We're bidding for the regional education authority's tender: machining cells for technical colleges, each with a lathe, a machining centre and one floor-mounted six-axis robot arm that loads both. Count on 300 a year. It's a middle-priced machine. Price weighs heavily in the marking, but they measure every figure we promise at acceptance.

At each exchange the arm brings an 8 kg steel blank (78 to 82 mm across, 203 long) and takes away a finished piece of up to 4.5 kg, and the machine tool shouldn't wait for a second trip. Finished pieces have a 43 to 46 mm journal at one end, and 27.5 mm from that end a relief groove 4 wide and 1.5 deep. Either piece must stay put against a 160 N pull, wet with coolant. I need 1,490 mm reach from the waist axis to the wrist centre, 300° of waist swing, half a turn fully loaded in 2.5 seconds, and positions that repeat within ±0.1 mm. If power or air fails, nothing drops. There's coolant mist and swarf about, so IP54. The cell floor has four M16 anchors on 320 x 360 mm, and the tool face must be ISO 9409-1-40-4-M6 so that colleges can fit other tools. The cabinet gives 200 V three-phase, about 3 kVA, and air comes at 6 bar in a 6 mm tube. Keep it under 230 kg without the cabinet, for the colleges' shop cranes.

Their own technicians will look after it, so motors, wear parts and the cable set have to come out with the robot still bolted down. We're a machine builder. We can't cut gears, and at this number there's no money for dies or moulds.

# The design

**Two pieces in one trip**

1. *Two grippers on an angle bracket.* A single gripper would have to put the finished piece down and come back: two more half turns, 5 s at the brief's pace, with the spindle idle. So one three-jaw gripper faces forward with the blank, and a second stands square to it for the finished piece. The blank's centre lies 271.5 mm ahead of the wrist centre. The finished piece's lies 138 ahead and 223.5 off the J6 axis.

2. *What the pieces ask of the joints.* With lower arm, forearm and tool level:
   - J2: 9.81 × (8 × 1.55 + 4.5 × 1.42) = 184 N m
   - J3: 9.81 × (8 × 0.97 + 4.5 × 0.84) = 113 N m
   - J6: 9.81 × 4.5 × 0.2235 = 10 N m

   With the forearm tipped and the wrist turned until the pieces reach furthest, J2 bears 189 and J3 118 N m. The arm's own weight comes on top. The totals in item 4 are estimates, to be tested.

**Reach without a heavy elbow**

3. *Link lengths.* The shoulder stands 190 out, the lower arm is 580, and the forearm axis runs 175 above J3 and 700 forward. Reach is 190 + 580 + √(175² + 700²) = 1,491.5 mm. A forearm axis through J3 would be simpler, but the J4 shaft and wrist cables would then have to cross the J3 barrel, which is 210 across, or the J4 drive would have to sit further out and weigh more on J3.

4. *Drives.* We can't cut gears, so every reducer is bought with its own main bearing. The three large axes have cycloidal units; the wrist has lighter strain-wave units. Rated torque is motor × ratio × 0.78, or the reducer's limit if that is lower.

| Axis | Motor, ratio | Rated | Estimated need |
|---|---|---|---|
| J1 | 7.2 N m, 121 | 680 N m | acceleration only |
| J2 | 7.2 N m, 121 | 680 | 593 |
| J3 | 3.2 N m, 107.66 | 245 (reducer) | 237 |
| J4 | 1.27 N m, 80 with its belt | 51 (reducer) | 33 |
| J5 | 0.48 N m, 120 | 45 | 33 |
| J6 | 0.48 N m, 80 | 29 (reducer) | 11 |

5. *Iron below, aluminium above.* Base and turntable are grey iron: stiff, and their weight loads no arm joint. Lower arm, elbow and forearm are A356. Iron weighs 2.7 times as much, and J3 has only 8 N m to spare. Two kilograms more, 0.4 m out, would take nearly all of that.

6. *A one-sided lower arm.* A fork round the shoulder would need a second bearing where the J2 motor stands. The single arm is twisted whenever the waist starts or stops, so it is closed round a tunnel for its first half. Where the open channel begins, its corners have a 6 mm radius and the face thickens from 10 to 20 mm.

7. *Wrist motors in the forearm.* Nested shafts from the elbow would keep the motors' weight back, but they need concentric tubes and more bevel gears. Two 0.8 kg motors, 550 and 462 mm from J3, cost it 9.81 × 0.8 × 1.01 = 8 N m. Belts take J5 and J6 to the wrist, and one bought mitre pair turns the corner for J6.

**Cables round a waist with no hole in it**

8. *Motor on the waist axis.* A hollow reducer with its motor alongside would leave a central cable way, but needs an extra gear stage. The coaxial motor drives a standard reducer directly. The price is a ring-shaped room in the drum, 71 mm wide, where a 40 mm circular energy chain rolls at 141 mm radius.

9. *One replaceable waist harness.* Chain, lines and connector plate are made up on the bench. The harness goes in through the connector box, and its plug meets a socket behind a hatch in the skirt.

10. *A hollow J4.* Four 5 mm wrist cables pass through a tube of 17 mm bore inside the J4 shaft. They part at a plug block, so the belt comes off over them.

**Joints that go together and don't slip**

11. *Pilot, one diamond pin, friction.* A pilot centres each output of J1, J2, J3, J5 and J6. A round pin beside it would locate the joint twice and jam on hole scatter; a diamond pin only clocks it. The screws carry the torque. On J1 and J2 that is 6 × 70 kN × 0.15 × 56 mm = 3,530 N m, against a 1,960 peak.

12. *A waist stop that bends.* A padded soft steel bar meets the turntable's dog 1.5° past ±170°. In a hard crash the bar bends and is replaced.

**Holding wet steel**

13. *Different fingers.* The lower gripper closes with 2,400 N, so friction at 0.1 holds 240 N, and a lip hooks into the relief groove. The front one closes with 1,340 N, only 134 N by friction, so its fingers are toothed to bite the raw blank.

14. *Failure.* Each motor has a spring brake. A pressure-holding valve on each gripper traps its air, the control valves have detents, and a pressure switch stops the robot.

**Making 300 a year**

- Large housings and covers: sand castings, with patterns instead of dies. Seats, faces and threads are machined.
- Lower arm: both reducer seats are cut in one set-up, so that J2 and J3 stay parallel.
- Wrist body, gripper bracket, J4 plate and fingers: milled. Fingers are hardened.
- Shafts, adapters, caps and flange: turned. Shaft journals are ground. Belt pulleys are turned and their tooth gaps milled.
- Top box, hatches, guards and motor plates: laser-cut sheet, bent where needed.
- Gaskets: cut from NBR or foam sheet.
- Bought: motors, reducers, bearings, seals, belts, mitre gears, grippers, valves, chain and connectors.

**Order of assembly**

1. Fit adapters and both large reducers to the turntable, set it on the base and screw the carrier from below.
2. Fit the stop, the J1 and J2 motors and the lower arm.
3. Build the elbow with its J3 drive and bolt it on.
4. Build forearm, wrist and J4 reducer on the bench, then slide them into the elbow.
5. Add the shaft guard, J4 plate, J4 motor through its hatch, pulley and belt.
6. Close the covers, fit the top box, draw in the waist harness, then fit the grippers.
7. Master each axis with a pin through two reamed holes.

For service, the J4 belt is reached behind the rear cover. Its motor is freed by two screws there, slides 29 mm forward and leaves by the side hatch. The wrist motors and belts are under the oval covers. Before the J2 or J3 motor comes out, the arm must be propped, since the brake leaves with it.

**Check against the brief**

- Both pieces carried: to be tested. J3 is the weak spot, with 3% spare by estimate. Its total has to be worked out in item 2's worst position; above 245 N m it needs a lighter forearm or a larger reducer.
- Reach 1,490 mm: met, 1,491.5.
- Waist swing 300°: met, 340°.
- Half turn in 2.5 s: to be tested. At 140°/s it takes 1.3 s, which leaves 1.2 s for each ramp. For that the loaded arm's inertia must stay under 680 / 2.0 = 340 kg m², which is still to be worked out.
- Repeat within ±0.1 mm: to be tested.
- 160 N on a wet piece: the lower gripper reaches 240 N by calculation. The front one depends on its teeth, so both are to be tested.
- Nothing drops: provided for, to be tested.
- IP54: to be tested. The waist seam, the reducers' outputs and the covers have seals.
- Blank, finished journal and groove: met. The front fingers travel from 77 to 83 mm and the lower ones from 42 to 50. The lip is 3 high and 1.2 deep, 28 to 31 mm from the piece's end; the groove runs from 27.5 to 31.5.
- Floor anchors, tool face and air inlet: met, with four 18 mm holes on 320 x 360, four M6 on a 40 mm circle round a 25 mm recess, and a 6 mm push-in union.
- 200 V, 3 kVA: to be tested. The motor ratings add up to 4.7 kW, so the axes can't all work at full power for long. The cycle's draw has to be calculated, and the controller must cap it at 3 kVA.
- Under 230 kg: estimated at 185 kg, to be weighed.
- Service while bolted down: partly missed. Motors, belts and the waist harness are laid out to come out, to be tried with a technician. So are the arm and wrist cables, whose plugs must pass the tunnel and the 17 mm tube. The J1 reducer, its input seal and the waist seal can't, because the carrier is screwed from under the foot. Before release the pedestal must get covered windows toward the connector box, so that a wrench reaches those six screws once the harness is out, and the turntable lifts off the bolted base. The model doesn't have these windows yet. The wrench's room and the stiffness that the pedestal loses have to be worked out.
- No gear cutting, dies or moulds: met.
- Price: not costed.

Still open: only J1 has a hard stop, and the other axes rely on the controller's safety-rated limits, which can't hold an axis whose brake is released by hand. The risk assessment must settle which of them need stops too. With this tool J5 is held to ±105°, or ±95° with a piece in the lower gripper, and J6 to ±180° by its tubes.

design.py (build123d, millimetres) builds the pieces and their assembly, and ends with product, the parts list, where each made piece names the folder of its shop programs. Its other words: bodies: what moves as one, the first standing still; joins: how the copies of a body hold; joints: a tree, each at 0 in the pose drawn; stops: copies that meet at the end of a range; couples: gears, screws, belts and cables; cables: drawn only; order: each copy with the way it comes from, and how far; show: about six seconds of the product at work; stands: false if it is held, hung or bolted down; mounted: what a wall, door or bench holds; part_of: the larger machine; yearly: how many are made in a year; spec: the ratings, loads, sizes and flows of such a product; drives: what moves each axis; tools: tool points with their payload. Part 1 of 6:

FILE: design.py
"""Six-axis handling robot, 1,490 mm reach, with a double three-jaw gripper for an 8 kg blank and its finished piece."""

import math
from dataclasses import dataclass
from functools import cache
from types import SimpleNamespace as Sizes

from build123d import *


# ---------------------------------------------------------------- axes and pose
SHOULDER_OUT, SHOULDER_UP = 190, 445  # J2 from the waist axis and from the floor
ARM_LENGTH = 580  # J2 to J3
ELBOW_RISE, FOREARM_LENGTH = 175, 700  # J3 to the forearm axis, and along it to the wrist centre
FLANGE_OUT = 94  # wrist centre to the tool flange
ARM_LEAN, WRIST_DROP, WAIST_TURN = 55.5, 14, -90

# ---------------------------------------------------------------- shop sizes
STOCK, DRAFT = 3, 1.2  # machining stock and draft of the sand castings
LEAD = 0.6  # lead-in chamfer
PLAY, FINE_PLAY = 0.03, 0.02  # comes off a spigot; off the pilots that centre a motor's gear in its reducer
# Only the ring of a ball bearing that turns under its load is pressed; the other slides.
PRESS, LARGE_PRESS, TIGHT, SLIDING = 0.005, 0.009, 0.015, 0.01  # k5 on a small and on a large journal; N7 and H7 in a seat
GLUE, FLOAT, END_PLAY = 0.1, 0.5, 0.1  # play of a bonded seat; of a bearing that doesn't locate; of a shaft between two that do
SQUEEZED, GASKET = 0.8, 1  # rubber gaskets under the cast covers, fitted and free
FOAM_SQUEEZED, FOAM = 2, 3  # foam gaskets under sheet, fitted and free
SPACERS = {3: 5, 5: 10}  # outsides of the sleeves that lie in a foam gasket's screw holes and set its squeeze
BONDED_SEALS, BONDED_T = {5: (5.7, 9), 6: (6.7, 10), 8: (8.7, 14)}, 1  # sealing washers: bore and outside
WASHERS = {4: (4.3, 9, 0.8), 5: (5.3, 10, 1), 8: (8.4, 16, 1.6), 14: (15, 28, 2.5)}  # ISO 7089: bore, outside, thickness
FACE_CORD, FACE_DEPTH, FACE_GROOVE = 2, 1.5, 2.7  # O-rings between flat faces
SMALL_DOWEL = (4, 8)  # half of it stands in each part
# A reducer's output is centred by its pilot and clocked by one diamond pin; its screws carry the torque.
PIN_LAND, PIN_RELIEF = 0.2, 30  # the pin's lands, as a part of its diameter, and the slope of its four flats
PIN_PRESS = 0.02  # its shank is r6 in an H7 hole, so that it can't turn, and is pressed down to the end of the reamed length
KEYS = {3: (1.8, 1.4), 5: (3, 2.3), 6: (3.5, 2.8)}  # square keys, DIN 6885: depth in the shaft and in the hub
KEY, KEY_L, KEY_INSET, MOTOR_KEY_START = 3, 10, 0.8, 13  # the key of every made shaft, so far from its end; a motor's, from its flange
ZERO_PIN, J3_ZERO_PIN = 6, 8  # each axis is mastered by a pin through two reamed holes, which line up at its zero
PITCH = {3: 0.5, 4: 0.7, 5: 0.8, 6: 1, 8: 1.25, 10: 1.5, 12: 1.75, 14: 2, 16: 2}
TAP_DRILL = {3: 2.5, 4: 3.3, 5: 4.2, 6: 5, 8: 6.8, 10: 8.5, 12: 10.2}
CLEARANCE = {3: 3.4, 4: 4.5, 5: 5.5, 6: 6.6, 8: 9, 10: 11, 14: 15.5, 16: 18}
HEAD = {3: 5.5, 4: 7, 5: 8.5, 6: 10, 8: 13, 10: 16, 14: 21}  # ISO 4762
COUNTERBORE = {3: 6.5, 4: 8, 5: 10, 6: 11, 8: 15, 10: 18, 14: 24}


def polar(r, angle):
    return (r * math.cos(math.radians(angle)), r * math.sin(math.radians(angle)))


def ring(count, pcd, start=0):
    return [polar(pcd / 2, start + 360 * k / count) for k in range(count)]


def fans(pcd, centres, spread):
    return [polar(pcd / 2, centre + step) for centre in centres for step in spread]


def corners(w, h):
    return [(w / 2, h / 2), (-w / 2, h / 2), (-w / 2, -h / 2), (w / 2, -h / 2)]


def mirrored(points):
    """The same places, seen from below."""
    return [(x, -y) for x, y in points]


def shifted(points, by):
    return [(x + by[0], y + by[1]) for x, y in points]


# ---------------------------------------------------------------- bought drives
# Cycloidal reducers: z = 0 is the seat of the case's flange, +z the output.
RV80 = Sizes(flange=222, flange_t=22, pilot=190, pilot_l=24, case_l=36, output=160, out=54, back=30, bore=44, seal=176,
             screw=8, screw_l=35, case_holes=ring(16, 206, 11.25), out_screw=14, out_depth=22, out_holes=fans(112, (0, 180), (-31, 0, 31)),
             dowel=10, dowel_at=polar(56, 90), outlet=polar(57, -115), inlet_ring=47, cord=3, sleeve=35, pinion=24, rated=784, peak=1960, ratio=121,
             play=FINE_PLAY, dowel_shank=12, dowel_head=9.5)
RV25 = Sizes(flange=133, flange_t=16, pilot=113, pilot_l=14, case_l=32, output=94, out=44, back=18, bore=26, seal=106,
             screw=5, screw_l=25, case_holes=ring(16, 123, 11.25), out_screw=8, out_depth=14, out_holes=fans(72, (0, 120, 240), (-27, 0, 27)),
             dowel=8, dowel_at=polar(36, 60), outlet=polar(36, -60), inlet_ring=30, cord=2, sleeve=30, pinion=18, rated=245, peak=612, ratio=107.66,
             play=FINE_PLAY, dowel_shank=10, dowel_head=7.5)
GREASE_WAY, OUTLET_RING = 5.5, 8  # grease goes in on a carrier's axis and comes out by a crank's bore
# Hollow strain-wave unit, size 25: z = 0 is the face of its fixed ring, +z the turning flange.
SW25 = Sizes(fixed=85, fixed_l=22, flange=110, out=44, race=78, shaft=38, bore=29, hub=46, hub_l=22, socket=12, shaft_front=48, seal=92,
             fixed_holes=ring(8, 77, 22.5), flange_holes=ring(12, 102, 15), ratio=50, rated=51, peak=127)
# Strain-wave units, size 20 for J5 and size 17 for J6: z = 0 is the front of the flange, +z the output. J6's output is ordered
# tapped M4, since larger heads would break into the tool flange's threads.
WAVE = Sizes(flange_t=9, case_l=16, out=20, pilot_l=2, hub=16, hub_end=5, floor=8, out_depth=10)  # what both have alike
SW20 = Sizes(size=20, flange=93, case=72, output=46, pilot=56, seal=58, generator=42, ring=62, screw=5, screw_l=22, case_holes=ring(8, 82, 22.5),
             out_screw=6, out_holes=ring(6, 32, 30), dowels=ring(2, 32, 60), ratio=120, rated=52, peak=113)
SW17 = Sizes(size=17, flange=79, case=63, output=40, pilot=48, seal=50, generator=36, ring=54, screw=4, screw_l=20, case_holes=ring(6, 71, 30),
             out_screw=4, out_holes=ring(6, 27, 30), dowels=ring(2, 27, 60), ratio=80, rated=29, peak=56)
# Servo motors: z = 0 is the flange's face, +z the shaft.
MOTOR130 = Sizes(frame=130, corner=165, flange_t=12, pilot=110, pilot_l=4, pcd=145, screw=8, screw_l=25, shaft=22, shaft_l=55, key=6, key_l=40,
                 notch=24, stator_l=104, body_l=154, length=210, cap=80, cap_r=40, rotor=62, socket=44, socket_out=35, large=True,
                 rated=7.2, peak=21.5)
MOTOR100 = Sizes(frame=100, corner=135, flange_t=10, pilot=95, pilot_l=3, pcd=115, screw=8, screw_l=20, shaft=19, shaft_l=45, key=6, key_l=28,
                 notch=19, stator_l=100, body_l=146, length=182, cap=80, cap_r=16, rotor=46, socket=38, socket_out=24, large=True,
                 rated=3.2, peak=9.5)
MOTOR60 = Sizes(frame=60, corner=80, flange_t=8, pilot=50, pilot_l=3, pcd=70, screw=4, screw_l=12, shaft=14, shaft_l=30, key=5, key_l=16,
                notch=10, stator_l=64, body_l=98, length=120, cap=54, cap_r=27, rotor=30, socket=14, socket_out=7, large=False,
                rated=1.27, peak=3.8)
MOTOR38 = Sizes(frame=38, corner=51, flange_t=6, pilot=30, pilot_l=3, pcd=45, screw=3, screw_l=10, shaft=8, shaft_l=25, key=3, key_l=10,
                notch=7, stator_l=62, body_l=94, length=114, cap=36, cap_r=18, rotor=18, socket=12, socket_out=7, large=False,
                rated=0.48, peak=1.43)
EFFICIENCY = 0.78

# ---------------------------------------------------------------- base
FOOT_W, FOOT_L, FOOT_T, FOOT_R = 374, 428, 22, 28
ANCHORS, ANCHOR_SEAT = corners(320, 360), 20
DRUM_R, DRUM_WALL, BASE_H, SEAM = 180, 9, 159, 2
BOX_W, BOX_FRONT, BOX_FRAME, BOX_WALL = 214, 285, 16, 12  # connector box
BOX_WINDOW = (178, 115)
PEDESTAL_R, PEDESTAL_WALL, PEDESTAL_DECK, TROUGH_FLOOR = 100, 10, 21, 12
DRAINS, JACKING_HOLES = ring(6, 280, 0), ring(4, 68, 45)
DRAIN_CHANNEL = (10, 4)  # width and depth; they lead from the drains under the foot to its far edge
WAIST_SEAL = Sizes(bore=342, w=5, depth=4, rim=167, bent=1)  # bonded into the base's rim; its lip runs on the skirt
WAIST_ZERO, ZERO_RIB = 188, (20, 197)  # radius of the zero holes; width and reach of the base's rib for one
WAIST_SEAT = 170  # seat of the J1 reducer's flange
WAIST_OUTPUT, WAIST_SPIGOT = WAIST_SEAT - RV80.out, 6
# The waist's grease ways: their height, and where they rise to the carrier. Hoses lead them to two plugs in the box's side.
WAIST_GREASE, WAIST_INLET, WAIST_OUTLET = 100, (0, -19), (-RV80.outlet[0], RV80.outlet[1])
GREASE_PORTS, GREASE_BOSS = [(-228, 118), (-208, 118)], 86
# The harness rolls in a circular energy chain: its radius, the levels of its two runs and the angle of its bend. Chain, lines, plug and
# connector plate are one unit, made up on the bench and drawn in through the connector box.
CHAIN = Sizes(d=40, r=141, low=36, high=236, bend=33)
# Its split end brackets stand on upright pads, so far from the axis; one faces the connector box, the other the hatch in the skirt.
CHAIN_END = Sizes(pad=118, bore=36, w=42, length=28, foot_t=12, ear=13, screws=[(-8, -28), (-20, -28)])
# A shelf on four posts bears the upper run, wherever the bend never comes; its ends are bent down. No more than 87 degrees of the run
# hang free.
SHELF = Sizes(inner=122, outer=163, t=4, start=163, end=297, r=4, slope=25, ramp=24, post=50, post_r=144, post_angles=(170, 210, 250, 290))
SHELF_POSTS, SHELF_LUG, POST_THREAD = [polar(SHELF.post_r, angle) for angle in SHELF.post_angles], (44, 22), 8
PANEL_T, PANEL_SCREWS = 4, corners(196, 136) + corners(196, 110)[:2]
HAN = Sizes(flange=(44, 93), body=(43, 73), cutout=(35, 60), screws=corners(32, 83), height=32, hood=98, tip=48)  # size 10B
HAN_AT = [(5, 2), (65, 2)]  # on the connector plate, from its middle
HATCH, HATCH_AT, HATCH_T, HATCH_WINDOW, HATCH_SCREWS = (46, 74), (-69, 3), 1.5, (32, 54), corners(36, 64)
AIR_AT, AIR_HOLE, BLANK_AT, BLANK_HOLE = (-34, -30), 14, (-37, 47), 16
BOX_FLOOR = TROUGH_FLOOR + 2
EARTH_AT, BASE_EARTH_AT, BASE_EARTH_SEAT = (-34, -2), (79, -88), 38  # on the plate, and on a boss above the trough's floor
BATTERY_BOARD = Sizes(w=36, h=98, t=1.6, holes=corners(26, 88), stand=25)
CELL, HOLDER, HOLDER_SCREWS, CELL_UP = (17, 33.5), (21, 50, 14), [(0, 21), (0, -21)], 10.5  # ER17335
STOP_W, STOP_L, STOP_H = 124, 90, 41
STOP_AT, STOP_SCREWS = (0, STOP_L / 2 - BOX_FRONT - PANEL_T - 1), [(-38, 14), (38, 14), (0, -13)]
STOP_DOWELS, STOP_DOWEL, STOP_ROOF = [(-46, -20), (46, -20)], (12, 30), 22
# The waist's dog meets a padded bar under the block 1.5 degrees past each limit. The bar bears the drive's rated torque; in a crash
# its neck bends at about 13 kN, which takes up 240 J in 20 mm and stays under the reducer's shock torque. It is then replaced.
STOP_BAR = Sizes(w=16, h=30, root=44, root_from=-27, root_to=9, tip=63, r=6.5, corner=8.5, mouth=56)
STOP_PAD, PAD_T, DOG_W, DOG_OUT, DOG_H = (12, 24), 5, 28, 15, 38

# ---------------------------------------------------------------- turntable
DECK, DECK_T = 292, 14
SKIRT_BAND, BAND_SUNK = 15, 1  # the skirt is set back along its lower edge
HUB_R, WELL_R, LIP_T, MOTOR_WINDOW = 116, 88, 12, 138
ADAPTER_T, ADAPTER_GAP = 22, 2
MOTOR_BACK = RV80.back + ADAPTER_GAP + ADAPTER_T  # reducer's seat to the motor's flange
ADAPTER_SCREWS = fans(166, (0, 90, 180, 270), (-15, 15))
SHOULDER_R, SHOULDER_NEAR, SHOULDER_FAR, SHOULDER_SEAT = 122, 72, 28, 38
BRACKET_REAR, BRACKET_FOOT, BRACKET_SLOPE = 92, (150, 262), 37
LUG_W, LUG_T, LUG_TOP, LUG_BLEND = 52, 34, 603, 8
GUSSET, GUSSET_Y, GUSSET_T = [(34, 280), (112, 280), (112, 352), (92, 385), (76, 385)], 84, 18
GUSSET_PANEL, PANEL_SUNK = [(50, 298), (103, 298), (103, 349), (83, 381)], 5
FOOT_BLEND = 5  # where bracket and gusset meet the deck
# The skirt hangs free, so the hub bears the whole shoulder: on that half the well's wall and the deck are thick, down to just over the
# chain. The bracket's hollow is cored through a slot in this bed.
SHOULDER_BED = Sizes(start=-120, arc=180, r=114, roof=262, blend=6, slot=(32, 72), slot_at=(138, -21))
J2_ZERO, J2_ZERO_PAD = 119, (26, 34)  # radius of the zero holes, and the pad for one on the housing's front
EYE_AT = [(45, -148), (45, 148)]
LOOM_HOLE, LOOM_HOLES = 56, [(-128, -40), (-104, 85)]
# What passes the grommet in each of them: diameter and place.
DECK_WAYS = [{"power trunk": (13, (9, -2)), "signal trunk": (11, (-9, -4)), "air": (6, (-3, 10)), "earth": (3, (8, 12)),
              "elbow earth": (3, (14, 8))},
             {"J1 power": (10, (1, 13)), "J2 power": (10, (13, -7)), "J1 encoder": (7, (-15, -1)), "J2 encoder": (7, (-2, -15)),
              "service": (4, (-13, -12))}]
# A hatch in the skirt's far side opens on the chain's moving end, its plug and the turntable's earth screw.
WAIST_HATCH = Sizes(window=(140, 62), window_r=8, cover=(164, 82), r=12, t=2.5, up=244, face=DRUM_R + 4,
                    screws=[*corners(104, 72), *ring(2, 72, 90), *ring(2, 152)])
# The chain's lines end in one plug. Its socket hangs from the deck; x = 0 is where the two meet, z = 0 the middle of the chain.
WAIST_PLUG = Sizes(angle=108, r=142, w=44, low=-20, high=30, plug=24, socket=26, screws=[(-13, 14), (-13, -14)], thread=12)
TABLE_EARTH_AT, TABLE_EARTH_SEAT, EARTH_BOSS = (-16, 262), 106, 20  # on the hub, facing the hatch
WELL_DRAIN = Sizes(d=8, wall=1, angle=135, up=230, start=93, end=DRUM_R + 1.5)  # from the motor's well out through the skirt
MOTOR_RING = 112  # O-ring under a main motor's flange
INPUT_SCREW = Sizes(size=6, length=25, grip=11, tapped=16)  # holds an input gear on its motor

# ---------------------------------------------------------------- lower arm: x along it, z outward from the robot's middle plane
ARM_BACK, ARM_FACE, ARM_HALF, ARM_DRAFT, ARM_WALL = 88, 190, 65, 7, 10
HUB2_LIP = 216  # the ring that runs in front of the shoulder
HUB2_R, HUB2_BACK, HUB2_FACE, POCKET2_R = 111, 76, 150, 82
HUB3_R, HUB3_FACE, POCKET3_R = 85, 155, 57
HUB_FLOOR, HUB2_SEATS, HUB3_SEATS = 128, 116.5, 118.5  # the pockets' floor, and the recesses for the screws' washers
HUB_DIMPLE = (22, 103)  # diameter and floor of a dimple round each hub's grease inlet; the fixture's bolts bear there
ARM_RAMPS = (0, 62, 390, 525)  # where the face rises from one hub and falls to the other
TUNNEL, CHANNEL_HALF, CHANNEL_CORNER = (73, 335), 32, 6
# The waist twists the arm at every start and stop, so the face thickens inward to a rim round the open channel.
CHANNEL_RIM = Sizes(t=20, start=270, full=310)
CLAMP = Sizes(inner=42, height=19, t=2, r=2, width=14, span=65, length=76)
CLAMP_AT = (24, 528)  # the loom is tied down on the first; the second squeezes its two sleeves
ARM_PLUGS = [RV80.outlet, (0, 0), *shifted([RV25.outlet, (0, 0)], (ARM_LENGTH, 0))]  # grease outlets and inlets
ARM_EARTH_AT, ARM_EARTH_SEAT = (-12, 62), HUB_FLOOR - 1
ARM_SPARE_THREADS = [(295, -32), (319, -32)]  # in its face, for a user's cable clip

# ---------------------------------------------------------------- elbow housing: origin on J3
ELBOW_HALF, BARREL_R, ELBOW_WALL, ELBOW_SEAT, ELBOW_RECESS = 85, 105, 8, 52, 149
ELBOW_REAR, ELBOW_FRONT, ELBOW_TOP, ELBOW_LEDGE = -40, 195, 246, 86
ELBOW_WEB = [(ELBOW_FRONT, 106), (168, 100), (165, 88), (148, 82), (98, 22)]
NOSE_R, NOSE_END, NOSE_SEAT, BULKHEAD_T, BULKHEAD_BORE = 68, 250, 234, 12, 60
GREASE_TUBE, GREASE_WALL, FAR_WALL = 100, 9, 14
ADAPTER3_D, ADAPTER3_T, ADAPTER3_SPIGOT, ADAPTER3_SCREWS = 150, 14, 10, fans(134, (0, 90, 180, 270), (-12, 12))
REAR = Sizes(w=170, h=158, r=22, depth=32, edge=12, wall=5, up=167, seat=8, rim=11)  # rear cover
REAR_SCREWS = [(REAR.w / 2 - 6, 0), (0, REAR.h / 2 - 6), (6 - REAR.w / 2, 0), (0, 6 - REAR.h / 2)]
SIDE = Sizes(w=134, h=128, r=10, depth=35, slope=12, wall=5, at=(120, 177), face=105, seat=7, rim=15)  # side cover
SIDE_SCREWS = corners(117, 111)
SIDE_ENTRIES = [(25, 23), (0, -19)]  # loom, conduit
ELBOW_EARTH_AT, ELBOW_EARTH_SEAT = (159, 141), 89  # on an ear in a corner of the side opening
# The J4 motor comes out by a hatch in the far wall, with its plate and pulley, once it is slid so far forward.
J4_HATCH = Sizes(window=(156, 82), window_r=10, cover=(180, 106), r=20, t=3, at=(74, 138), seat=-1, forward=29,
                 screws=[*corners(120, 94), *ring(2, 94, 90), *ring(2, 168)])
SIDE_BLOCK, SIDE_BLEND, ZERO_LUG = ((52, 82), (111, 120)), 3, (42, 35, 124)
J3_ZERO, J4_ZERO = 115, 62  # radii of the zero holes
# The third lifting eye is on the far wall, which has a boss inside for it. The robot is slung from all three at its zero.
ELBOW_EYE_AT, ELBOW_EYE_SEAT, ELBOW_EYE_THREAD = (170, 208), -1, 20
TOP = Sizes(w=148, d=188, h=118, t=1.5, r=1.5, at=106, floor=253, lip=13, feet=corners(100, 100), foot=22, spot=243)  # top box
TOP_SIDE_ENTRY, TOP_FRONT_ENTRY, LID_SCREW = (-33, 84), (-55, 78), (12, TOP.h - 6)  # across and up each wall
FITTING = Sizes(thread=32, hole=32.5, thread_l=12, d=39, length=12, bore=26, nut=38, nut_t=5)  # M32 x 1.5
LOOM_FITTING = Sizes(thread=40, hole=40.5, thread_l=12, d=46, length=12, bore=33, nut=46, nut_t=5)  # M40 x 1.5
# What passes the sealing insert in it: diameter and place.
LOOM_WAYS = {"power trunk": (13, (8, 0)), "signal trunk": (11, (-8, -3)), "air": (6, (-3, 10)), "elbow earth": (3, (1, -12))}
VALVES, VALVES_AT, VALVE_SCREWS = (76, 40, 46), (0, -28), [(-32, 0), (32, 0)]
SILENCER_AT = (-55, 45)  # in the box's far wall
TOOL_BOARD = Sizes(w=76, h=56, t=1.6, holes=corners(66, 46), stand=10, at=(0, 52))
TOOL_SOCKET, TOOL_COILS, TOOL_INPUTS = (-30, 2), [(11 * k - 22, -22) for k in range(4)], [(27, 12.5 - 11 * k) for k in range(3)]  # its sockets
GLAND = Sizes(thread=12, pitch=1.5, drill=10.5, at=[(177, 124), (177, 147)])  # M12 x 1.5, for the J3 motor's two cables
# A guard is folded round the J4 shaft; its side carries the plug block behind the side cover. From the J4 axis, to the middle of the sheet.
GUARD = Sizes(start=10, end=183, t=2, r=2, foot=45, top=24, side=-29, bottom=-23, lip=4, screws=[(90, 36), (138, 36)],
              notch=(150, 58))  # the notch clears the eye bolt's boss
PLUG_BLOCK, PLUG_BLOCK_AT, PLUG_BLOCK_SCREWS = (84, 36, 22), (120, 0), [(-37, 0), (37, 0)]
CLIP, GUARD_CLIP_AT = Sizes(bore=14, t=1.5, w=12, screw=14.5), (28, -6)

# ---------------------------------------------------------------- belt drives, HTD 5M, 9 wide
BELT = Sizes(pitch=5, width=9, back=1.7, line=0.57, groove=3.2, depth=2.2)
PULLEY = Sizes(flange_t=2, rim=2.5, width=11, nose=1, screw=3)
SMALL_TEETH, LARGE_TEETH = 20, 32
J4_BELT, J5_BELT, J6_BELT = 250, 400, 575


def pitch_d(teeth):
    return teeth * BELT.pitch / math.pi


def centres(length, first, second):
    span = (length - BELT.pitch * (first + second) / 2) / 4
    return span + math.sqrt(span**2 - (pitch_d(first) - pitch_d(second)) ** 2 / 8)


# J4 plate, seen from behind; z = 0 is its ledge in the housing.
J4_PLATE = Sizes(w=144, h=132, r=6, t=10, ledge=-6, ledge_w=14, ledge_t=13, window=(22, 44), window_at=(44, -12), way=44,
                 screws=[(66, -64), (66, 8), (40, 52), (-62, 52)], dowels=[(66, -30), (-10, 52)], dowel=5)
# The leads of J5 and J6 part at a block in the plate's window, so that the belt comes off over them.
WRIST_BLOCK = Sizes(flange=(24, 64), t=3, body=(20, 42), h=16, screws=[(0, 27), (0, -27)])
J4_MOTOR_ANGLE = 226.5
J4_MOTOR_AT = polar(centres(J4_BELT, SMALL_TEETH, LARGE_TEETH), J4_MOTOR_ANGLE)
# The motor sits on a tapped plate, which two screws from behind clamp; it slides so far in and out along the belt.
J4_MOTOR_PLATE = Sizes(t=5, ear=14, ears=[(38, -22), (-22, 38)], slide=(-2.5, 1.5))
# ball bearings: bore, outside, width
B688, B608, B6901, B6804, B6806, B6812 = (8, 16, 5), (8, 22, 7), (12, 24, 6), (20, 32, 7), (30, 42, 7), (60, 78, 10)
PULLEY_L = PULLEY.flange_t + PULLEY.width + PULLEY.nose
J4_BEARING = J4_PLATE.ledge - J4_PLATE.t
J4_SHAFT = Sizes(d=35, seat=29, journal=B6806[0], collar=33, bore=23, neck=(29, -7, 15), rear=J4_BEARING - PULLEY_L, shoulder=J4_BEARING + B6806[2],
                 front=NOSE_SEAT - SW25.hub_l + SW25.socket)  # the neck clears the motor's flange
J4_HUB = (40, B6804[2] + 1)  # behind the J4 pulley's flange; its bearing carries the cable tube's free end
CABLE_TUBE = Sizes(d=21, wall=2, ends=B6804[0], rear=J4_SHAFT.rear - J4_HUB[1] - 3, rear_l=12, seat=15)

# ---------------------------------------------------------------- forearm: origin at the wrist centre
FORE_R, FORE_HALF, FORK_HALF, FORK_ROOT = 52, 75, 42.5, -105
FORE_REAR, FORE_FRONT = -252, 5  # centres of the rear and the front arc
FORE_L, FORE_MIDDLE = FORE_FRONT - FORE_REAR + 2 * FORE_R, ((FORE_FRONT + FORE_REAR) / 2, 0)
NECK_D, NECK_BORE, RIB_T, RIB_R = 72, 54, 16, 49
COLLAR = Sizes(start=NOSE_END + 2 - FOREARM_LENGTH, ring=46, cone=25, tip=52, web=18)
BELT_ROOM, BELT_FLOOR, FORE_WALL = 40.5, 60, 8
OVAL = Sizes(flange=5, height=18, foot=42, crown=34, wall=4, seat=4)
OVAL_SCREWS = [(x, z) for x in (-180, -70) for z in (46, -46)] + [(FORE_FRONT + 46, 0), (FORE_REAR - 46, 0)]

MOTOR_ROOM, MOTOR_HATCH = -114, (-266, -122, 26)  # front of the room; ends and half height of its side openings
J5_MOTOR_X, J6_MOTOR_X = (-centres(belt, SMALL_TEETH, SMALL_TEETH) for belt in (J5_BELT, J6_BELT))
MOTOR_PLATE = Sizes(w=54, h=78, r=8, t=4, screws=corners(30, 66), slot=4)
# The tool conduit ends in a tab close beside the far cover, behind the wrist centre.
CONDUIT_BRACKET = Sizes(t=4, r=4, foot=70, start=47, tab=48, at=(-33, 120, 15), under=FORE_R + 2, screws=[(-93, 55), (-74, 55)])
TOOL_LINES, LINES_APART = (4, 4, 4, 4, 3, 3), 7  # four air tubes and two sensor leads, on this radius in the conduit
TOOL_WAYS = list(zip(TOOL_LINES, ring(len(TOOL_LINES), 2 * LINES_APART)))

# ---------------------------------------------------------------- wrist
WRIST_R, WRIST_HALF, WRIST_BORE, GEAR_ROOM, WRIST_WALL = 42, 40, 38, 44, 6
J5_SEAT, SUPPORT_SEAT = 50, 50  # reducer's flange and support bearing, from the middle
WRIST_ZERO = 46  # radius of the zero holes of J5 and J6
# The mitre gears run in semi-fluid grease, NLGI 00, changed by a plug above and one below; the strain-wave units are greased for life.
WRIST_PLUGS, NOSE_RING = 16, 40
CAP = Sizes(flange_t=5, end=24, bearing=11.5, lip=17.5)  # end and bearing: levels behind the reducer's flange
SHAFT = Sizes(d=8, journal=B6901[0], collar=15, nose=10.4, screw=4)
WRIST_SEAL = (SHAFT.journal, 20, 5)
PULLEY_FOOT = J5_SEAT + CAP.end  # where both driven pulleys stand
TRUNNION = Sizes(spigot=7, collar=63, collar_end=67, boss=30, screws=ring(4, 52, 45))
MITRE = Sizes(module=1.5, teeth=20, face=6, back=30, hub=24, screw_at=25.5)
SPACER_L = 3
TOOL_FLANGE = Sizes(t=17, d=60, pilot=50, pilot_l=7, recess=25, recess_l=6, grip=5, socket=3, holes=ring(4, 40, 45), dowel=6,
                    dowel_at=(20, 0))  # ISO 9409-1-40-4-M6
J6_SEAT = FLANGE_OUT - TOOL_FLANGE.t - WAVE.out
WRIST_FRONT = J6_SEAT - WAVE.flange_t - CAP.flange_t

# ---------------------------------------------------------------- grippers: z = 0 is the tool flange, +x points down
BRACKET = Sizes(w=80, t=14, back=-3, top=40, bottom=68, reach=78, r=4)
# stroke and newtons: of the piston, at 6 bar, less friction; wedge: a jaw's travel to the piston's. Both are short-stroke versions, whose
# jaws close with 1,340 and 2,400 N in all.
GRIPPER50 = Sizes(d=70, h=50, pcd=59, screw=5, stroke=6, wedge=0.5, jaw_in=9, piston=50, newtons=670, ports=95)
GRIPPER63 = Sizes(d=86, h=54, pcd=72, screw=6, stroke=8, wedge=0.5, jaw_in=23, piston=63, newtons=1200, ports=70)
GRIPPER50_TURN, GRIPPER63_OUT = 60, 44  # about its axis; its axis, in front of the flange
GRIPPER_DOWELS, BRACKET_CLIP_AT = ring(2, 56, 30), (10, 4)
HOLDING_VALVE = Sizes(size=(30, 16, 14), flat=1.5, level=20, ports=[(8, 0), (-8, 0)], seat=9.5)
VALVE_RING, VALVE_RING_DEPTH = (4, 1.5), 1.15  # an O-ring round each air way, in the valve's underside
JAW = Sizes(w=12, length=27, sunk=9, proud=5, wing=17, wing_l=10, wing_t=3, screws=[(13, 0), (22, 0)], depth=11)
JAW_SLEEVE = (6, 4)  # centres a finger at each screw
FINGER = Sizes(foot=10, back=-2, face=5.5, r=3.5, relief=1.2, heads=5.8, tooth=4, tooth_depth=0.5)
FRONT_FINGER = Sizes(height=45, teeth=7, lip=0)  # toothed, for blanks
# Smooth, for finished work: friction alone holds 240 N on wet steel, and the lip hooks into the relief groove behind the work's journal.
LOWER_FINGER, LIP_H = Sizes(height=26, teeth=0, lip=1.2), 3
BLANK_KG, FINISHED_KG, BLANK_LENGTH = 8, 4.5, 203  # steel bar, 80 across, and the heaviest piece that is turned from it


# ================================================================ sketches and features


def rounded(w, h, r, at=(0, 0)):
    """A rectangle with round corners; at the largest radius, a slot or a circle."""
    with BuildSketch() as outline:
        with Locations(at):
            if w == h == 2 * r:
                Circle(r)
            elif h == 2 * r:
                SlotOverall(w, h)
            elif w == 2 * r:
                SlotOverall(h, w, rotation=90)
            elif r:
                RectangleRounded(w, h, r)
            else:
                Rectangle(w, h)
    return outline.sketch


def disc(d, at=(0, 0)):
    return rounded(d, d, d / 2, at)


def outline(points, radius=0):
    with BuildSketch() as shape:
        Polygon(*points, align=None)
        if radius:
            fillet(shape.vertices(), radius)
    return shape.sketch


def slab(sketch, start, end, plane=Plane.XY, draft=0, mode=Mode.ADD):
    """Extrudes a sketch between two levels of a plane; with draft it narrows toward the second."""
    way = plane.z_dir * (1 if end > start else -1)
    face = (plane.offset(start) * sketch).face()
    if face.normal_at().dot(way) < 0:
        face = -face
    return extrude(face, amount=abs(end - start), dir=way, taper=draft, mode=mode)


def spin(profile, plane=Plane.XY, radius=0, mode=Mode.ADD):
    """Revolves a profile of (radius, height) about the plane's z."""
    return revolve(plane * Plane.XZ * outline(profile, radius), Axis(plane.origin, plane.z_dir), mode=mode)


def lean(run, angle=DRAFT):
    return run * math.tan(math.radians(angle))


def edges_within(part, axis, low, high):
    return part.edges().filter_by(lambda e: all(low < Vector(p).dot(axis.direction) < high for p in (e @ 0, e @ 0.5, e @ 1)))


def edges_at(part, axis, level):
    return edges_within(part, axis, level - 1e-3, level + 1e-3)


NEAR = Plane.XZ  # x and z as they are; its levels run toward the viewer
ALONG = Plane.YZ  # y and z as they are; its levels run along x


@dataclass(frozen=True)
class Facing:
    """A flat face at a level; stock is what stands above it."""
    level: float
    size: tuple
    at: tuple = (0, 0)
    stock: float = STOCK

    def cutters(self):
        return [Solid.make_box(*self.size, self.stock + 5, Plane((self.at[0] - self.size[0] / 2, self.at[1] - self.size[1] / 2, self.level)))]


@dataclass(frozen=True)
class Pocket:
    """A recess with round corners. cored: the width that is cast open, less its stock; fit: its wall locates a part."""
    size: tuple
    r: float
    top: float
    floor: float
    at: tuple = ((0, 0),)
    fit: bool = False
    cored: float = 0
    lead: float = 0

    def cutters(self):
        with BuildPart() as room:
            slab(rounded(*self.size, self.r), self.floor, self.top + 1)
            if self.lead:
                spin([(0, self.top - self.lead), (self.r, self.top - self.lead), (self.r + self.lead + 1, self.top + 1), (0, self.top + 1)])
        return [Pos(*p) * room.part for p in self.at]


@dataclass(frozen=True)
class Holes:
    """Drilled holes. A thread is plain at its major diameter, down to the level thread_end."""
    at: list
    d: float
    top: float
    floor: float
    through: bool = False
    thread: int = 0
    thread_end: float = 0
    reamed: bool = False
    past: float = 0  # how far the drill goes beyond the reamer
    pointed: bool = False  # the drill's point is drawn
    fine: float = 0  # the pitch, if it isn't the coarse one
    sink: float = 0  # the diameter of a countersink

    @property
    def pilot(self):
        return self.d - 0.2 * self.reamed

    def cutters(self):
        r, bottom = self.d / 2, self.floor - (1 if self.through else self.past)
        if self.thread and not self.through:
            wall = [(r, bottom), (r, self.thread_end), (self.thread / 2, self.thread_end), (self.thread / 2, self.top + 1)]
        elif self.past and not self.through:
            wall = [(self.pilot / 2, bottom), (self.pilot / 2, self.floor), (r, self.floor), (r, self.top + 1)]
        elif self.sink:
            wall = [(r, bottom), (r, self.top + r - self.sink / 2), (self.sink / 2 + 1, self.top + 1)]
        else:
            wall = [((self.thread or self.d) / 2, z) for z in (bottom, self.top + 1)]
        point = 0.3 * self.pilot if self.pointed or self.reamed and not (self.past or self.through) else 0
        with BuildPart() as hole:
            spin([(0, bottom - point), *wall, (0, self.top + 1)])
        return [Pos(*p) * hole.part for p in self.at]


@dataclass(frozen=True)
class Groove:
    """Round-ended grooves, each along a line (start, end) or a counter-clockwise arc (start, end, centre); a ring ends where it starts."""
    paths: list
    width: float
    top: float
    floor: float

    def cutters(self):
        with BuildPart() as rooms:
            for start, end, *centre in self.paths:
                with BuildSketch() as plan:
                    if start == end:
                        add(disc(2 * math.dist(start, *centre) + self.width, *centre))
                        add(disc(2 * math.dist(start, *centre) - self.width, *centre), mode=Mode.SUBTRACT)
                    else:
                        with BuildLine(mode=Mode.PRIVATE) as path:
                            RadiusArc(start, end, -math.dist(start, *centre)) if centre else Line(start, end)
                        SlotArc(path.wire(), self.width)
                slab(plan.sketch, self.floor, self.top + 1)
        return rooms.solids()


def ring_groove(outside, width, top, depth):
    start = ((outside - width) / 2, 0)
    return Groove([(start, start, (0, 0))], width, top, top - depth)


def kidneys(screws, size, centre, floor):
    """A recess for the washers of each three screws on a hub."""
    at = shifted(screws, centre)
    return Groove([(at[k], at[k + 2], centre) for k in range(0, len(at), 3)], round(1.07 * WASHERS[size][1]), HUB_FLOOR, floor)


def bore(d, top, floor, at=((0, 0),), **how):
    return Pocket((d, d), d / 2, top, floor, at, **how)


def seat(d, top, floor, at=((0, 0),), **how):
    return bore(d, top, floor, at, fit=True, lead=LEAD, **how)


def tapped(at, size, top, depth, through=False):
    return Holes(at, TAP_DRILL[size], top, top - depth - (0 if through else 2 * PITCH[size]), through, size, top - depth)


def clear(at, size, top, floor):
    return Holes(at, CLEARANCE[size], top, floor, True)


def ring_seat(bore_d, top, at):
    """For an O-ring on a flat face: squeezed by a quarter, and borne by the wall against the grease."""
    return bore(bore_d + 2 * FACE_CORD, top, top - FACE_DEPTH, at)


def reamed(at, d, top, depth, through=False, past=0.8):
    return Holes(at, d, top, top - depth, through, reamed=True, past=past)


@dataclass(frozen=True)
class Side:
    """All that is cut from one side of a piece; the plane's z points out of that side."""
    plane: Plane
    features: dict


def machine(*sides):
    for side in sides:
        for feature in side.features.values():
            add([side.plane * cutter for cutter in feature.cutters()], mode=Mode.SUBTRACT)


def facing(way, origin=(0, 0, 0), x=(1, 0, 0)):
    return Plane(origin, x, way)


def stepped(start, *steps, lead=0, inside=False):
    """A turned contour from (diameter, level) steps, with its ends and its sharp shoulders chamfered."""
    points, way, rs = [], 1 if inside else -1, [d / 2 for d, _ in steps]
    for k, (r, (_, end)) in enumerate(zip(rs, steps)):
        before, after = (j in (-1, len(rs)) or (rs[j] - r) * way > 2 * lead for j in (k - 1, k + 1))
        points += [(r + way * lead, start), (r, start + lead)] if lead and before else [(r, start)]
        points += [(r, end - lead), (r + way * lead, end)] if lead and after else [(r, end)]
        start = end
    return points


@dataclass(frozen=True)
class Turned:
    """A turned piece about z: its contours from the bottom up, and its grooves (root diameter, from, to)."""
    outside: list
    inside: list = ()
    grooves: tuple = ()


def turn(shape, plane=Plane.XY, mode=Mode.ADD):
    core = shape.inside or [(0, shape.outside[0][1]), (0, shape.outside[-1][1])]
    spin([*shape.outside, *core[::-1]], plane, mode=mode)
    for root, start, end in shape.grooves:
        spin([(root / 2, start), (root, start), (root, end), (root / 2, end)], plane, mode=Mode.SUBTRACT)


def sleeve(bore_d, d, start, end, plane=Plane.XY, mode=Mode.ADD):
    return spin([(bore_d / 2, start), (d / 2, start), (d / 2, end), (bore_d / 2, end)], plane, mode=mode)


def key_top(d, key=KEY):
    return d / 2 + key - KEYS[key][0]


def keyway_top(d, key=KEY):
    return d / 2 + KEYS[key][1]


def keyway(d, start, end, key=KEY):
    """In a hub for a shaft of d, on its +x side."""
    slab(rounded(keyway_top(d, key), key, 0, (keyway_top(d, key) / 2, 0)), start, end, mode=Mode.SUBTRACT)


def o_ring_groove(d, cord, middle):
    """For an O-ring that seals in a bore of d: squeezed by a sixth to a quarter."""
    return (round(d - 1.6 * cord), middle - 2 * cord / 3, middle + 2 * cord / 3)


# ================================================================ castings, as they leave the sand


CHAIN_ENDS = [facing((0, side, 0), (x, side * CHAIN_END.pad, level), (side, 0, 0))
              for side, x, level in ((-1, -CHAIN_END.length / 2, CHAIN.low), (1, CHAIN_END.length, CHAIN.high))]


def chain_pad(end, down, up):
    """Leaves metal in a room, behind an end bracket and so far under and over the middle of the chain."""
    slab(rounded(CHAIN_END.length + 4, down + up, 3, (-CHAIN_END.length / 2, (down - up) / 2)), 0, WELL_R - CHAIN_END.pad, end, mode=Mode.SUBTRACT)


@cache
def base_skin():
    top = BASE_H + STOCK
    with BuildPart() as base:
        slab(rounded(FOOT_W, FOOT_L, FOOT_R), -STOCK, FOOT_T, draft=DRAFT)
        fillet(edges_at(base, Axis.Z, FOOT_T), 2)
        slab(disc(2 * (DRUM_R + lean(top - FOOT_T))), FOOT_T - 1, top, draft=DRAFT)
        front = BOX_FRONT + 2 + lean(top)
        slab(rounded(BOX_W + 2 * lean(top), front, 2, (0, -front / 2)), -STOCK, top, draft=DRAFT)
        upright = base.edges().filter_by(lambda e: abs((e @ 0).Z - (e @ 1).Z) > BASE_H / 2)
        fillet(upright.filter_by(lambda e: (e @ 0.5).Y < -1 and abs(math.hypot((e @ 0.5).X, (e @ 0.5).Y) - DRUM_R) < 4), 6)
        fillet(edges_at(base, Axis.Z, FOOT_T).filter_by(GeomType.CIRCLE).filter_by(lambda e: e.radius > DRUM_R / 2), 2.5)
        slab(rounded(ZERO_RIB[0] + 2 * lean(top), 40, 8, (0, ZERO_RIB[1] + lean(top) - 20)), FOOT_T - 1, top, draft=DRAFT)
    return base.part


@cache
def base_trough():
    """The ring-shaped room for the harness, and the connector box that opens into it."""
    rim, outer = WAIST_OUTPUT + WAIST_SPIGOT + STOCK, DRUM_R - DRUM_WALL
    with BuildPart() as room:
        spin([(PEDESTAL_R, TROUGH_FLOOR), (outer, TROUGH_FLOOR), (outer, BASE_H - BOX_WALL - 6), (WAIST_SEAL.rim, BASE_H - BOX_WALL + 2),
              (WAIST_SEAL.rim, BASE_H + 20), (0, BASE_H + 20), (0, WAIST_OUTPUT + STOCK),
              (RV80.output / 2 - STOCK, WAIST_OUTPUT + STOCK), (RV80.output / 2 - STOCK, rim), (PEDESTAL_R - 8, rim),
              (PEDESTAL_R - 8, WAIST_OUTPUT + 2), (PEDESTAL_R, WAIST_OUTPUT - 6)])
        fillet(edges_at(room, Axis.Z, TROUGH_FLOOR), 6)
        slab(rounded(BOX_W - 2 * DRUM_WALL, BASE_H - BOX_WALL - BOX_FLOOR, 8, (0, (BASE_H - BOX_WALL + BOX_FLOOR) / 2)), PEDESTAL_R + 25,
             BOX_FRONT - BOX_FRAME, NEAR)
        slab(rounded(STOP_W, STOP_L - 20, 10, STOP_AT), BASE_H - STOP_ROOF, BASE_H, mode=Mode.SUBTRACT)
        slab(rounded(*BOX_WINDOW, 12, (0, BASE_H / 2)), BOX_FRONT - BOX_FRAME - 1, BOX_FRONT + 20, NEAR)
        slab(disc(24, BASE_EARTH_AT), TROUGH_FLOOR - 1, BASE_EARTH_SEAT + 2, draft=3, mode=Mode.SUBTRACT)
        for at in GREASE_PORTS:
            slab(disc(18, at), BOX_W / 2, GREASE_BOSS, ALONG, 3, Mode.SUBTRACT)
        chain_pad(CHAIN_ENDS[0], CHAIN.low - TROUGH_FLOOR + 4, CHAIN_END.w / 2 + CHAIN_END.ear + 2)
        for angle in SHELF.post_angles:
            lug = rounded(*SHELF_LUG, SHELF_LUG[1] / 2, (SHELF.post_r + (SHELF_LUG[0] - SHELF_LUG[1]) / 2 + 2, 0))
            slab(Rot(0, 0, angle) * lug, BASE_H - BOX_WALL, BASE_H + 20, mode=Mode.SUBTRACT)
    return room.part


@cache
def base_hollow():
    """The room under the pedestal, for the screws of the waist reducer."""
    roof = WAIST_OUTPUT - PEDESTAL_DECK - STOCK
    with BuildPart() as room:
        slab(disc(2 * (PEDESTAL_R - PEDESTAL_WALL)), -20, roof)
        fillet(edges_at(room, Axis.Z, roof), 10)
    return room.part


WAIST = facing((0, 0, -1), (0, 0, WAIST_SEAT))
SHOULDER = facing((0, -1, 0), (SHOULDER_OUT, -SHOULDER_SEAT, SHOULDER_UP))


@cache
def bracket_profile():
    centre = (SHOULDER_OUT, SHOULDER_UP)
    tangent = shifted([polar(SHOULDER_R, BRACKET_SLOPE - 90)], centre)[0]
    with BuildSketch() as bracket:
        add(disc(2 * SHOULDER_R + 2, centre))
        add(outline([(BRACKET_REAR, BRACKET_FOOT[1]), BRACKET_FOOT, tangent, centre, (BRACKET_REAR - 10, SHOULDER_UP - 40)]))
    return bracket.sketch


SKIRT_FAR = facing((0, 1, 0), (0, WAIST_HATCH.face, WAIST_HATCH.up))
TABLE_EARTH = facing((0, 1, 0), (TABLE_EARTH_AT[0], TABLE_EARTH_SEAT, TABLE_EARTH_AT[1]))
WAIST_SOCKET = Plane((*polar(WAIST_PLUG.r, WAIST_PLUG.angle), CHAIN.high), (*polar(1, WAIST_PLUG.angle - 90), 0))

LUG_OUTLINE = (LUG_W, 60, 3, (SHOULDER_OUT, LUG_TOP - 30))
EYE_BOSS, EYE_SEAT = 36, DECK + 2


@cache
def turntable_skin():
    with BuildPart() as drum:
        slab(disc(2 * (DRUM_R - BAND_SUNK)), BASE_H + SEAM - STOCK, BASE_H + SEAM + SKIRT_BAND)
        slab(disc(2 * DRUM_R), BASE_H + SEAM + SKIRT_BAND, DECK)
        fillet(edges_at(drum, Axis.Z, DECK), 4)
        (w, h), rise = WAIST_HATCH.cover, 30
        slab(rounded(w + 2 * lean(rise), h + 2 * lean(rise), WAIST_HATCH.r + lean(rise)), -rise, STOCK, SKIRT_FAR, DRAFT)
    with BuildPart() as table:
        slab(bracket_profile(), 0, SHOULDER_NEAR, NEAR, DRAFT)
        slab(bracket_profile(), 0, -SHOULDER_FAR, NEAR, DRAFT)
        fillet(edges_at(table, Axis.Y, SHOULDER_FAR), 8)
        add(drum.part)
        slab(rounded(*LUG_OUTLINE), SHOULDER_NEAR - LUG_T, SHOULDER_NEAR, NEAR, DRAFT)
        fillet(edges_within(table, Axis.Z, SHOULDER_UP + SHOULDER_R - 12, SHOULDER_UP + SHOULDER_R + 3), LUG_BLEND)
        slab(rounded(*J2_ZERO_PAD, 5, (SHOULDER_OUT + J2_ZERO - 4, SHOULDER_UP)), 0, SHOULDER_NEAR, NEAR, DRAFT)
        slab(outline(GUSSET, 4), GUSSET_Y - GUSSET_T, GUSSET_Y, NEAR, DRAFT)
        fillet(edges_at(table, Axis.Z, DECK).filter_by(GeomType.CIRCLE, reverse=True), FOOT_BLEND)
        slab(outline(GUSSET_PANEL, 4), GUSSET_Y, GUSSET_Y - PANEL_SUNK, NEAR, 10, Mode.SUBTRACT)
        for at in EYE_AT:
            slab(disc(EYE_BOSS, at), DECK - 1, EYE_SEAT, draft=10)
        for side in (1, -1):  # dog of the waist stop
            slab(rounded(2 * DOG_OUT, DOG_H, 3, (DRUM_R, BASE_H + SEAM + 3 + DOG_H / 2)), 0, side * DOG_W / 2, NEAR, DRAFT)
    return table.part


def reducer_core(plane, start):
    """The cored hole for an 80E reducer and its adapter, with the motor's square window."""
    sleeve(0, RV80.pilot - 2 * STOCK, STOCK - MOTOR_BACK, start, plane)
    slab(rounded(MOTOR_WINDOW, MOTOR_WINDOW, 14), STOCK - MOTOR_BACK + 1, -MOTOR_BACK - LIP_T - 10, plane)


@cache
def turntable_room():
    """The harness room inside the skirt, the waist reducer's hole, the motor's well and the hollow of the bracket."""
    outer, face, shelf, roof = DRUM_R - DRUM_WALL, WAIST_SEAT - STOCK, WAIST_SEAT + MOTOR_BACK + LIP_T, DECK - DECK_T
    with BuildSketch() as hollow:
        add(outline([(BRACKET_REAR + 14, roof - 8), (BRACKET_FOOT[0] - 6, roof - 8), (SHOULDER_OUT + 42, DECK + 44), (BRACKET_REAR + 10, DECK + 80)]))
        add(disc(2 * SHOULDER_R + 2, (SHOULDER_OUT, SHOULDER_UP)), mode=Mode.SUBTRACT)
        fillet(hollow.vertices(), 4)
    bed = SHOULDER_BED
    section = outline([(WELL_R, WAIST_SEAT), (bed.r, WAIST_SEAT), (bed.r, bed.roof), (DRUM_R, bed.roof), (DRUM_R, DECK), (WELL_R, DECK)])
    with BuildPart() as room:
        spin([(0, BASE_H - 20), (outer, BASE_H - 20), (outer, roof), (WELL_R + DRUM_WALL, roof), (WELL_R + DRUM_WALL, shelf + 14), (HUB_R, shelf - 5),
              (HUB_R, face), (0, face)])
        fillet(edges_at(room, Axis.Z, roof), 6)
        revolve(NEAR.rotated((0, 0, bed.start)) * section, Axis.Z, bed.arc, mode=Mode.SUBTRACT)
        fillet(edges_at(room, Axis.Z, bed.roof).filter_by(GeomType.CIRCLE), bed.blend)
        slab(rounded(*WAIST_HATCH.window, WAIST_HATCH.window_r), CHAIN.r - WAIST_HATCH.face, 15, SKIRT_FAR)
        for at in EYE_AT:
            slab(disc(EYE_BOSS, at), roof + 1, roof - 14, draft=10, mode=Mode.SUBTRACT)
        chain_pad(CHAIN_ENDS[1], CHAIN_END.w / 2, roof - CHAIN.high + 4)
        slab(disc(EARTH_BOSS), WELL_R - TABLE_EARTH_SEAT, 2, TABLE_EARTH, mode=Mode.SUBTRACT)
        reducer_core(WAIST, 10)
        sleeve(0, 2 * WELL_R, shelf, DECK + 20)
        slab(hollow.sketch, DRUM_WALL - SHOULDER_FAR, SHOULDER_NEAR - DRUM_WALL - 2, NEAR)
        slab(rounded(*bed.slot, bed.slot[0] / 2, bed.slot_at), bed.roof - 8, roof + 2)
        for at in LOOM_HOLES:
            slab(disc(LOOM_HOLE, at), roof - 8, DECK + 20)
    return room.part


@cache
def shoulder_room():
    with BuildPart() as room:
        reducer_core(SHOULDER, 10)
        sleeve(0, RV80.flange + 4 - 2 * STOCK, STOCK, SHOULDER_NEAR - SHOULDER_SEAT + 10, SHOULDER)
    return room.part


def arm_profile(down=0):
    """The lower arm seen from its edge: two low hubs and the raised face between them."""
    heights = (HUB2_FACE, ARM_FACE, ARM_FACE, HUB3_FACE)
    crest = [(-2 * HUB2_R, HUB2_FACE), *zip(ARM_RAMPS, heights), (ARM_LENGTH + 2 * HUB3_R, HUB3_FACE)]
    with BuildSketch() as side:
        Polygon((crest[-1][0], 0), *[(x, z - down) for x, z in crest[::-1]], (crest[0][0], 0), align=None)
        fillet(side.vertices().filter_by(lambda v: ARM_RAMPS[0] - 1 < v.X < ARM_RAMPS[1] + 1), 35)
        fillet(side.vertices().filter_by(lambda v: ARM_RAMPS[2] - 1 < v.X < ARM_RAMPS[3] + 1), 200)
    return side.sketch


@cache
def lower_arm_skin():
    with BuildSketch() as plan:
        Circle(HUB2_R)
        add(disc(2 * HUB3_R, (ARM_LENGTH, 0)))
        add(rounded(ARM_LENGTH, 2 * ARM_HALF, 0, (ARM_LENGTH / 2, 0)))
        fillet(plan.vertices().filter_by(lambda v: abs(abs(v.Y) - ARM_HALF) < 0.01), 160)
    with BuildPart() as arm:
        slab(plan.sketch, ARM_BACK, ARM_FACE + 5, draft=ARM_DRAFT)
        slab(arm_profile(), -2 * HUB2_R, 2 * HUB2_R, NEAR, mode=Mode.INTERSECT)
        face_edges = arm.edges().filter_by(lambda e: min((e @ 0).Z, (e @ 1).Z) > HUB2_FACE - 1)
        fillet(face_edges.filter_by(lambda e: abs((e @ 0).Y + (e @ 1).Y) > 1 or e.geom_type == GeomType.CIRCLE), 4)
        slab(disc(2 * HUB2_R - 1), ARM_BACK, HUB2_BACK, draft=DRAFT)
        for side in (1, -1):  # lugs
            slab(rounded(20, 40, 6, (0, side * (J2_ZERO - 11))), ARM_BACK, ARM_BACK + 16, draft=ARM_DRAFT)
        for angle in (0, -90):
            slab(Pos(ARM_LENGTH, 0) * Rot(0, 0, angle) * rounded(32, 22, 9, (HUB3_R - 6, 0)), ARM_BACK, ARM_BACK + 36, draft=ARM_DRAFT)
        slab(disc(RV80.output - 2 * STOCK), HUB2_BACK, ARM_BACK, draft=5, mode=Mode.SUBTRACT)
        for x in (0, ARM_LENGTH):
            slab(disc(HUB_DIMPLE[0], (x, 0)), ARM_BACK, HUB_DIMPLE[1], draft=ARM_DRAFT, mode=Mode.SUBTRACT)
    return arm.part


@cache
def lower_arm_room():
    """Both hub pockets, the open channel, and the tunnel that the loom runs in."""
    with BuildSketch() as shoulder:
        Circle(POCKET2_R - 2)
        add(outline([(x, side * y) for side in (1, -1) for x, y in [(TUNNEL[0], CHANNEL_HALF + 2), (TUNNEL[0] - 22, CHANNEL_HALF + 16),
                                                                     (12, POCKET2_R), (-2 * POCKET2_R, POCKET2_R)][::side]], 5), mode=Mode.INTERSECT)
    with BuildSketch() as elbow:
        add(disc(2 * POCKET3_R - 2, (ARM_LENGTH, 0)))
        add(rounded(ARM_LENGTH - TUNNEL[1], 2 * CHANNEL_HALF, CHANNEL_CORNER, ((ARM_LENGTH + TUNNEL[1]) / 2, 0)))
        fillet(elbow.vertices().filter_by(lambda v: v.X > TUNNEL[1] + 10 and abs(abs(v.Y) - CHANNEL_HALF) < 0.01), 220)
    floor, half = ARM_BACK + ARM_WALL, ARM_HALF - ARM_WALL - 1
    rise = ARM_FACE - ARM_WALL - floor
    section = outline([(-half, floor), (half, floor), (half - lean(rise, ARM_DRAFT), floor + rise), (lean(rise, ARM_DRAFT) - half, floor + rise)])
    rim = CHANNEL_RIM
    tunnel = outline([(0, 0), (rim.full, 0), (rim.full, ARM_FACE - rim.t), (rim.start, ARM_FACE - ARM_WALL), (0, ARM_FACE)])
    with BuildSketch() as inside:
        add(arm_profile(ARM_WALL))
        add(tunnel, mode=Mode.INTERSECT)
        add(arm_profile(rim.t))
    with BuildPart() as room:
        slab(section, TUNNEL[0] - 12, CLAMP_AT[1] - 20, ALONG)
        slab(inside.sketch, -ARM_HALF, ARM_HALF, NEAR, mode=Mode.INTERSECT)
        fillet(room.edges().filter_by(lambda e: abs((e @ 0).X - (e @ 1).X) > 1), 8)  # these corners feed the walls from both hubs
        slab(disc(RV80.output + 2 * ARM_WALL), 0, HUB_FLOOR, mode=Mode.SUBTRACT)
        for pocket in (shoulder.sketch, elbow.sketch):
            slab(pocket, HUB_FLOOR, ARM_FACE + 25)
    return room.part


@cache
def elbow_skin():
    rear = ELBOW_REAR - STOCK - lean(ELBOW_HALF)
    box = outline([(rear, 60), (0, 0), *ELBOW_WEB[::-1], (ELBOW_FRONT + 2, ELBOW_TOP + 1), (rear, ELBOW_TOP + 1)])
    edge, rim = 8, BARREL_R - lean(ELBOW_HALF)
    with BuildPart() as barrel:
        spin([(0, -ELBOW_HALF), (rim, -ELBOW_HALF), (BARREL_R, 0), (rim, ELBOW_HALF), (0, ELBOW_HALF)], NEAR)
        fillet(barrel.edges().filter_by(GeomType.CIRCLE).filter_by(lambda e: abs(e.center().Y) > 1), edge)
        with BuildPart(mode=Mode.SUBTRACT):  # ledge under the rear cover
            slab(rounded(60, 60, 0, (rear - 30, ELBOW_LEDGE + 30)), -ELBOW_HALF - 1, ELBOW_HALF + 1, NEAR)
    (x0, z0), (x1, z1) = SIDE_BLOCK
    with BuildPart() as elbow:
        for side in (1, -1):
            slab(box, 0, side * ELBOW_HALF, NEAR, DRAFT)
        fillet(elbow.edges().filter_by(lambda e: abs(e.center().Y) > ELBOW_HALF - 1 and e.center().Z > ELBOW_TOP - 5), REAR.r - 2)
        add(barrel.part)
        slab(disc(2 * NOSE_R, (0, ELBOW_RISE)), ELBOW_FRONT - 10, NOSE_END + STOCK + 2, ALONG)
        grown = 2 * lean(SIDE.face)
        slab(rounded(SIDE.w + grown, SIDE.h + grown, SIDE.r + grown / 2, SIDE.at), 0, SIDE.face + STOCK, NEAR, DRAFT)
        slab(rounded(x1 - x0 + grown, z1 - z0 + grown, 5, ((x0 + x1) / 2, (z0 + z1) / 2)), 0, SIDE.face - 2, NEAR, DRAFT)
        foot = edges_within(elbow, Axis.Y, -ELBOW_HALF - 1, REAR.r - ELBOW_HALF).filter_by(lambda e: x0 - 2 < e.center().X < ELBOW_FRONT - 5)
        fillet(foot.filter_by(lambda e: e.center().Z > (z0 - 2 if e.center().X < x1 + 2 else z1 - 10)).filter_by(
            lambda e: min((e @ 0).X, (e @ 1).X) > x0 - 2), SIDE_BLEND)
        slab(disc(ADAPTER3_D + 6), -ELBOW_HALF + 1, -ELBOW_HALF - STOCK - 1, NEAR, DRAFT)
        slab(rounded(*J4_HATCH.cover, J4_HATCH.r, J4_HATCH.at), -ELBOW_HALF + 1, -ELBOW_HALF - J4_HATCH.seat - STOCK, NEAR, DRAFT)
        slab(rounded(ZERO_LUG[0], 40, 3, (0, 20 - ZERO_LUG[2])), 0, ZERO_LUG[1], NEAR, DRAFT)
    return elbow.part


ELBOW_NEAR = facing((0, -1, 0), (0, -ELBOW_SEAT, 0))
ELBOW_FAR = facing((0, 1, 0), (0, ELBOW_HALF, 0), (-1, 0, 0))
ELBOW_BACK = facing((-1, 0, 0), (J4_PLATE.ledge, 0, ELBOW_RISE), (0, -1, 0))
ELBOW_NOSE = facing((1, 0, 0), (NOSE_SEAT, 0, ELBOW_RISE), (0, 1, 0))
REAR_AT = (0, REAR.up - ELBOW_RISE)
REAR_OPENING = (REAR.w - 2 * REAR.rim, REAR.h - 2 * REAR.rim)
SIDE_OPENING = (SIDE.w - 2 * SIDE.rim, SIDE.h - 2 * SIDE.rim)
J4_HATCH_AT = (-J4_HATCH.at[0], J4_HATCH.at[1])


@cache
def elbow_room():
    """The room for the J4 drive, open to the rear, both sides and the nose, and the hollow of the barrel."""
    inner, start = ELBOW_HALF - ELBOW_WALL, J4_PLATE.ledge + J4_PLATE.ledge_t
    front, ring_r = ELBOW_FRONT - ELBOW_WALL, BARREL_R - ELBOW_WALL
    box = outline([(start, 50), (60, 30), (92, 34), (142, 90), (160, 108), (front, 114), (front, ELBOW_TOP - 10), (start, ELBOW_TOP - 10)])
    with BuildPart() as room:
        slab(box, -inner, inner, NEAR)
        fillet(room.edges().filter_by(Axis.X).group_by(Axis.Z)[-1], 12)
        fillet(edges_at(room, Axis.X, front).filter_by(lambda e: e.center().Z > 115), 4)
        sleeve(0, 2 * ring_r - 8, -ELBOW_HALF, ELBOW_HALF, NEAR, Mode.SUBTRACT)
        with BuildPart():
            spin([(GREASE_TUBE / 2 + GREASE_WALL, FAR_WALL - ELBOW_HALF), (ring_r, FAR_WALL - ELBOW_HALF), (ring_r, ELBOW_SEAT - 20),
                  (RV25.pilot / 2 + 6, ELBOW_SEAT - 20), (GREASE_TUBE / 2 + GREASE_WALL, ELBOW_SEAT - 38)], NEAR, 5)
            for x, z in ((ELBOW_REAR + ELBOW_WALL, ELBOW_LEDGE - ELBOW_WALL), (start, ELBOW_LEDGE + 2)):
                slab(rounded(80, 80, 6, (x - 40, z + 40)), -ELBOW_HALF, ELBOW_HALF, NEAR, mode=Mode.SUBTRACT)
        w, h, ledge = *REAR_OPENING, J4_PLATE.ledge_w
        slab(rounded(w, h, 8, REAR_AT), STOCK, J4_PLATE.ledge - ELBOW_REAR + 15, ELBOW_BACK)
        eased = inner - w / 2  # round the J4 motor
        slab(rounded(w - ledge + eased, h - ledge + eased, 8, (-(ledge + eased) / 2, REAR_AT[1] - (ledge + eased) / 2)), -J4_PLATE.ledge_t - 1,
             STOCK + 1, ELBOW_BACK)
        slab(rounded(*SIDE_OPENING, 16, SIDE.at), inner - 14, SIDE.face + 15, NEAR)
        ear = rounded(2 * EARTH_BOSS, 2 * EARTH_BOSS, EARTH_BOSS / 2, shifted([ELBOW_EARTH_AT], (EARTH_BOSS / 2, -EARTH_BOSS / 2))[0])
        slab(ear, inner, ELBOW_EARTH_SEAT + 2, NEAR, mode=Mode.SUBTRACT)
        slab(rounded(*J4_HATCH.window, J4_HATCH.window_r, J4_HATCH_AT), -FAR_WALL, 15, ELBOW_FAR)
        slab(disc(EYE_BOSS - 6, ELBOW_EYE_AT), -inner - 1, ELBOW_EYE_THREAD - ELBOW_EYE_SEAT - ELBOW_HALF, NEAR, 10, Mode.SUBTRACT)
        back = -BULKHEAD_T - STOCK
        spin([(0, front - NOSE_SEAT - 5), (NOSE_R - 12, front - NOSE_SEAT - 5), (NOSE_R - 12, back - 10), (NOSE_R - 22, back),
              (BULKHEAD_BORE / 2, back), (BULKHEAD_BORE / 2, STOCK), (SW25.fixed / 2 - STOCK, STOCK), (SW25.fixed / 2 - STOCK, 35), (0, 35)],
             ELBOW_NOSE)
    return room.part
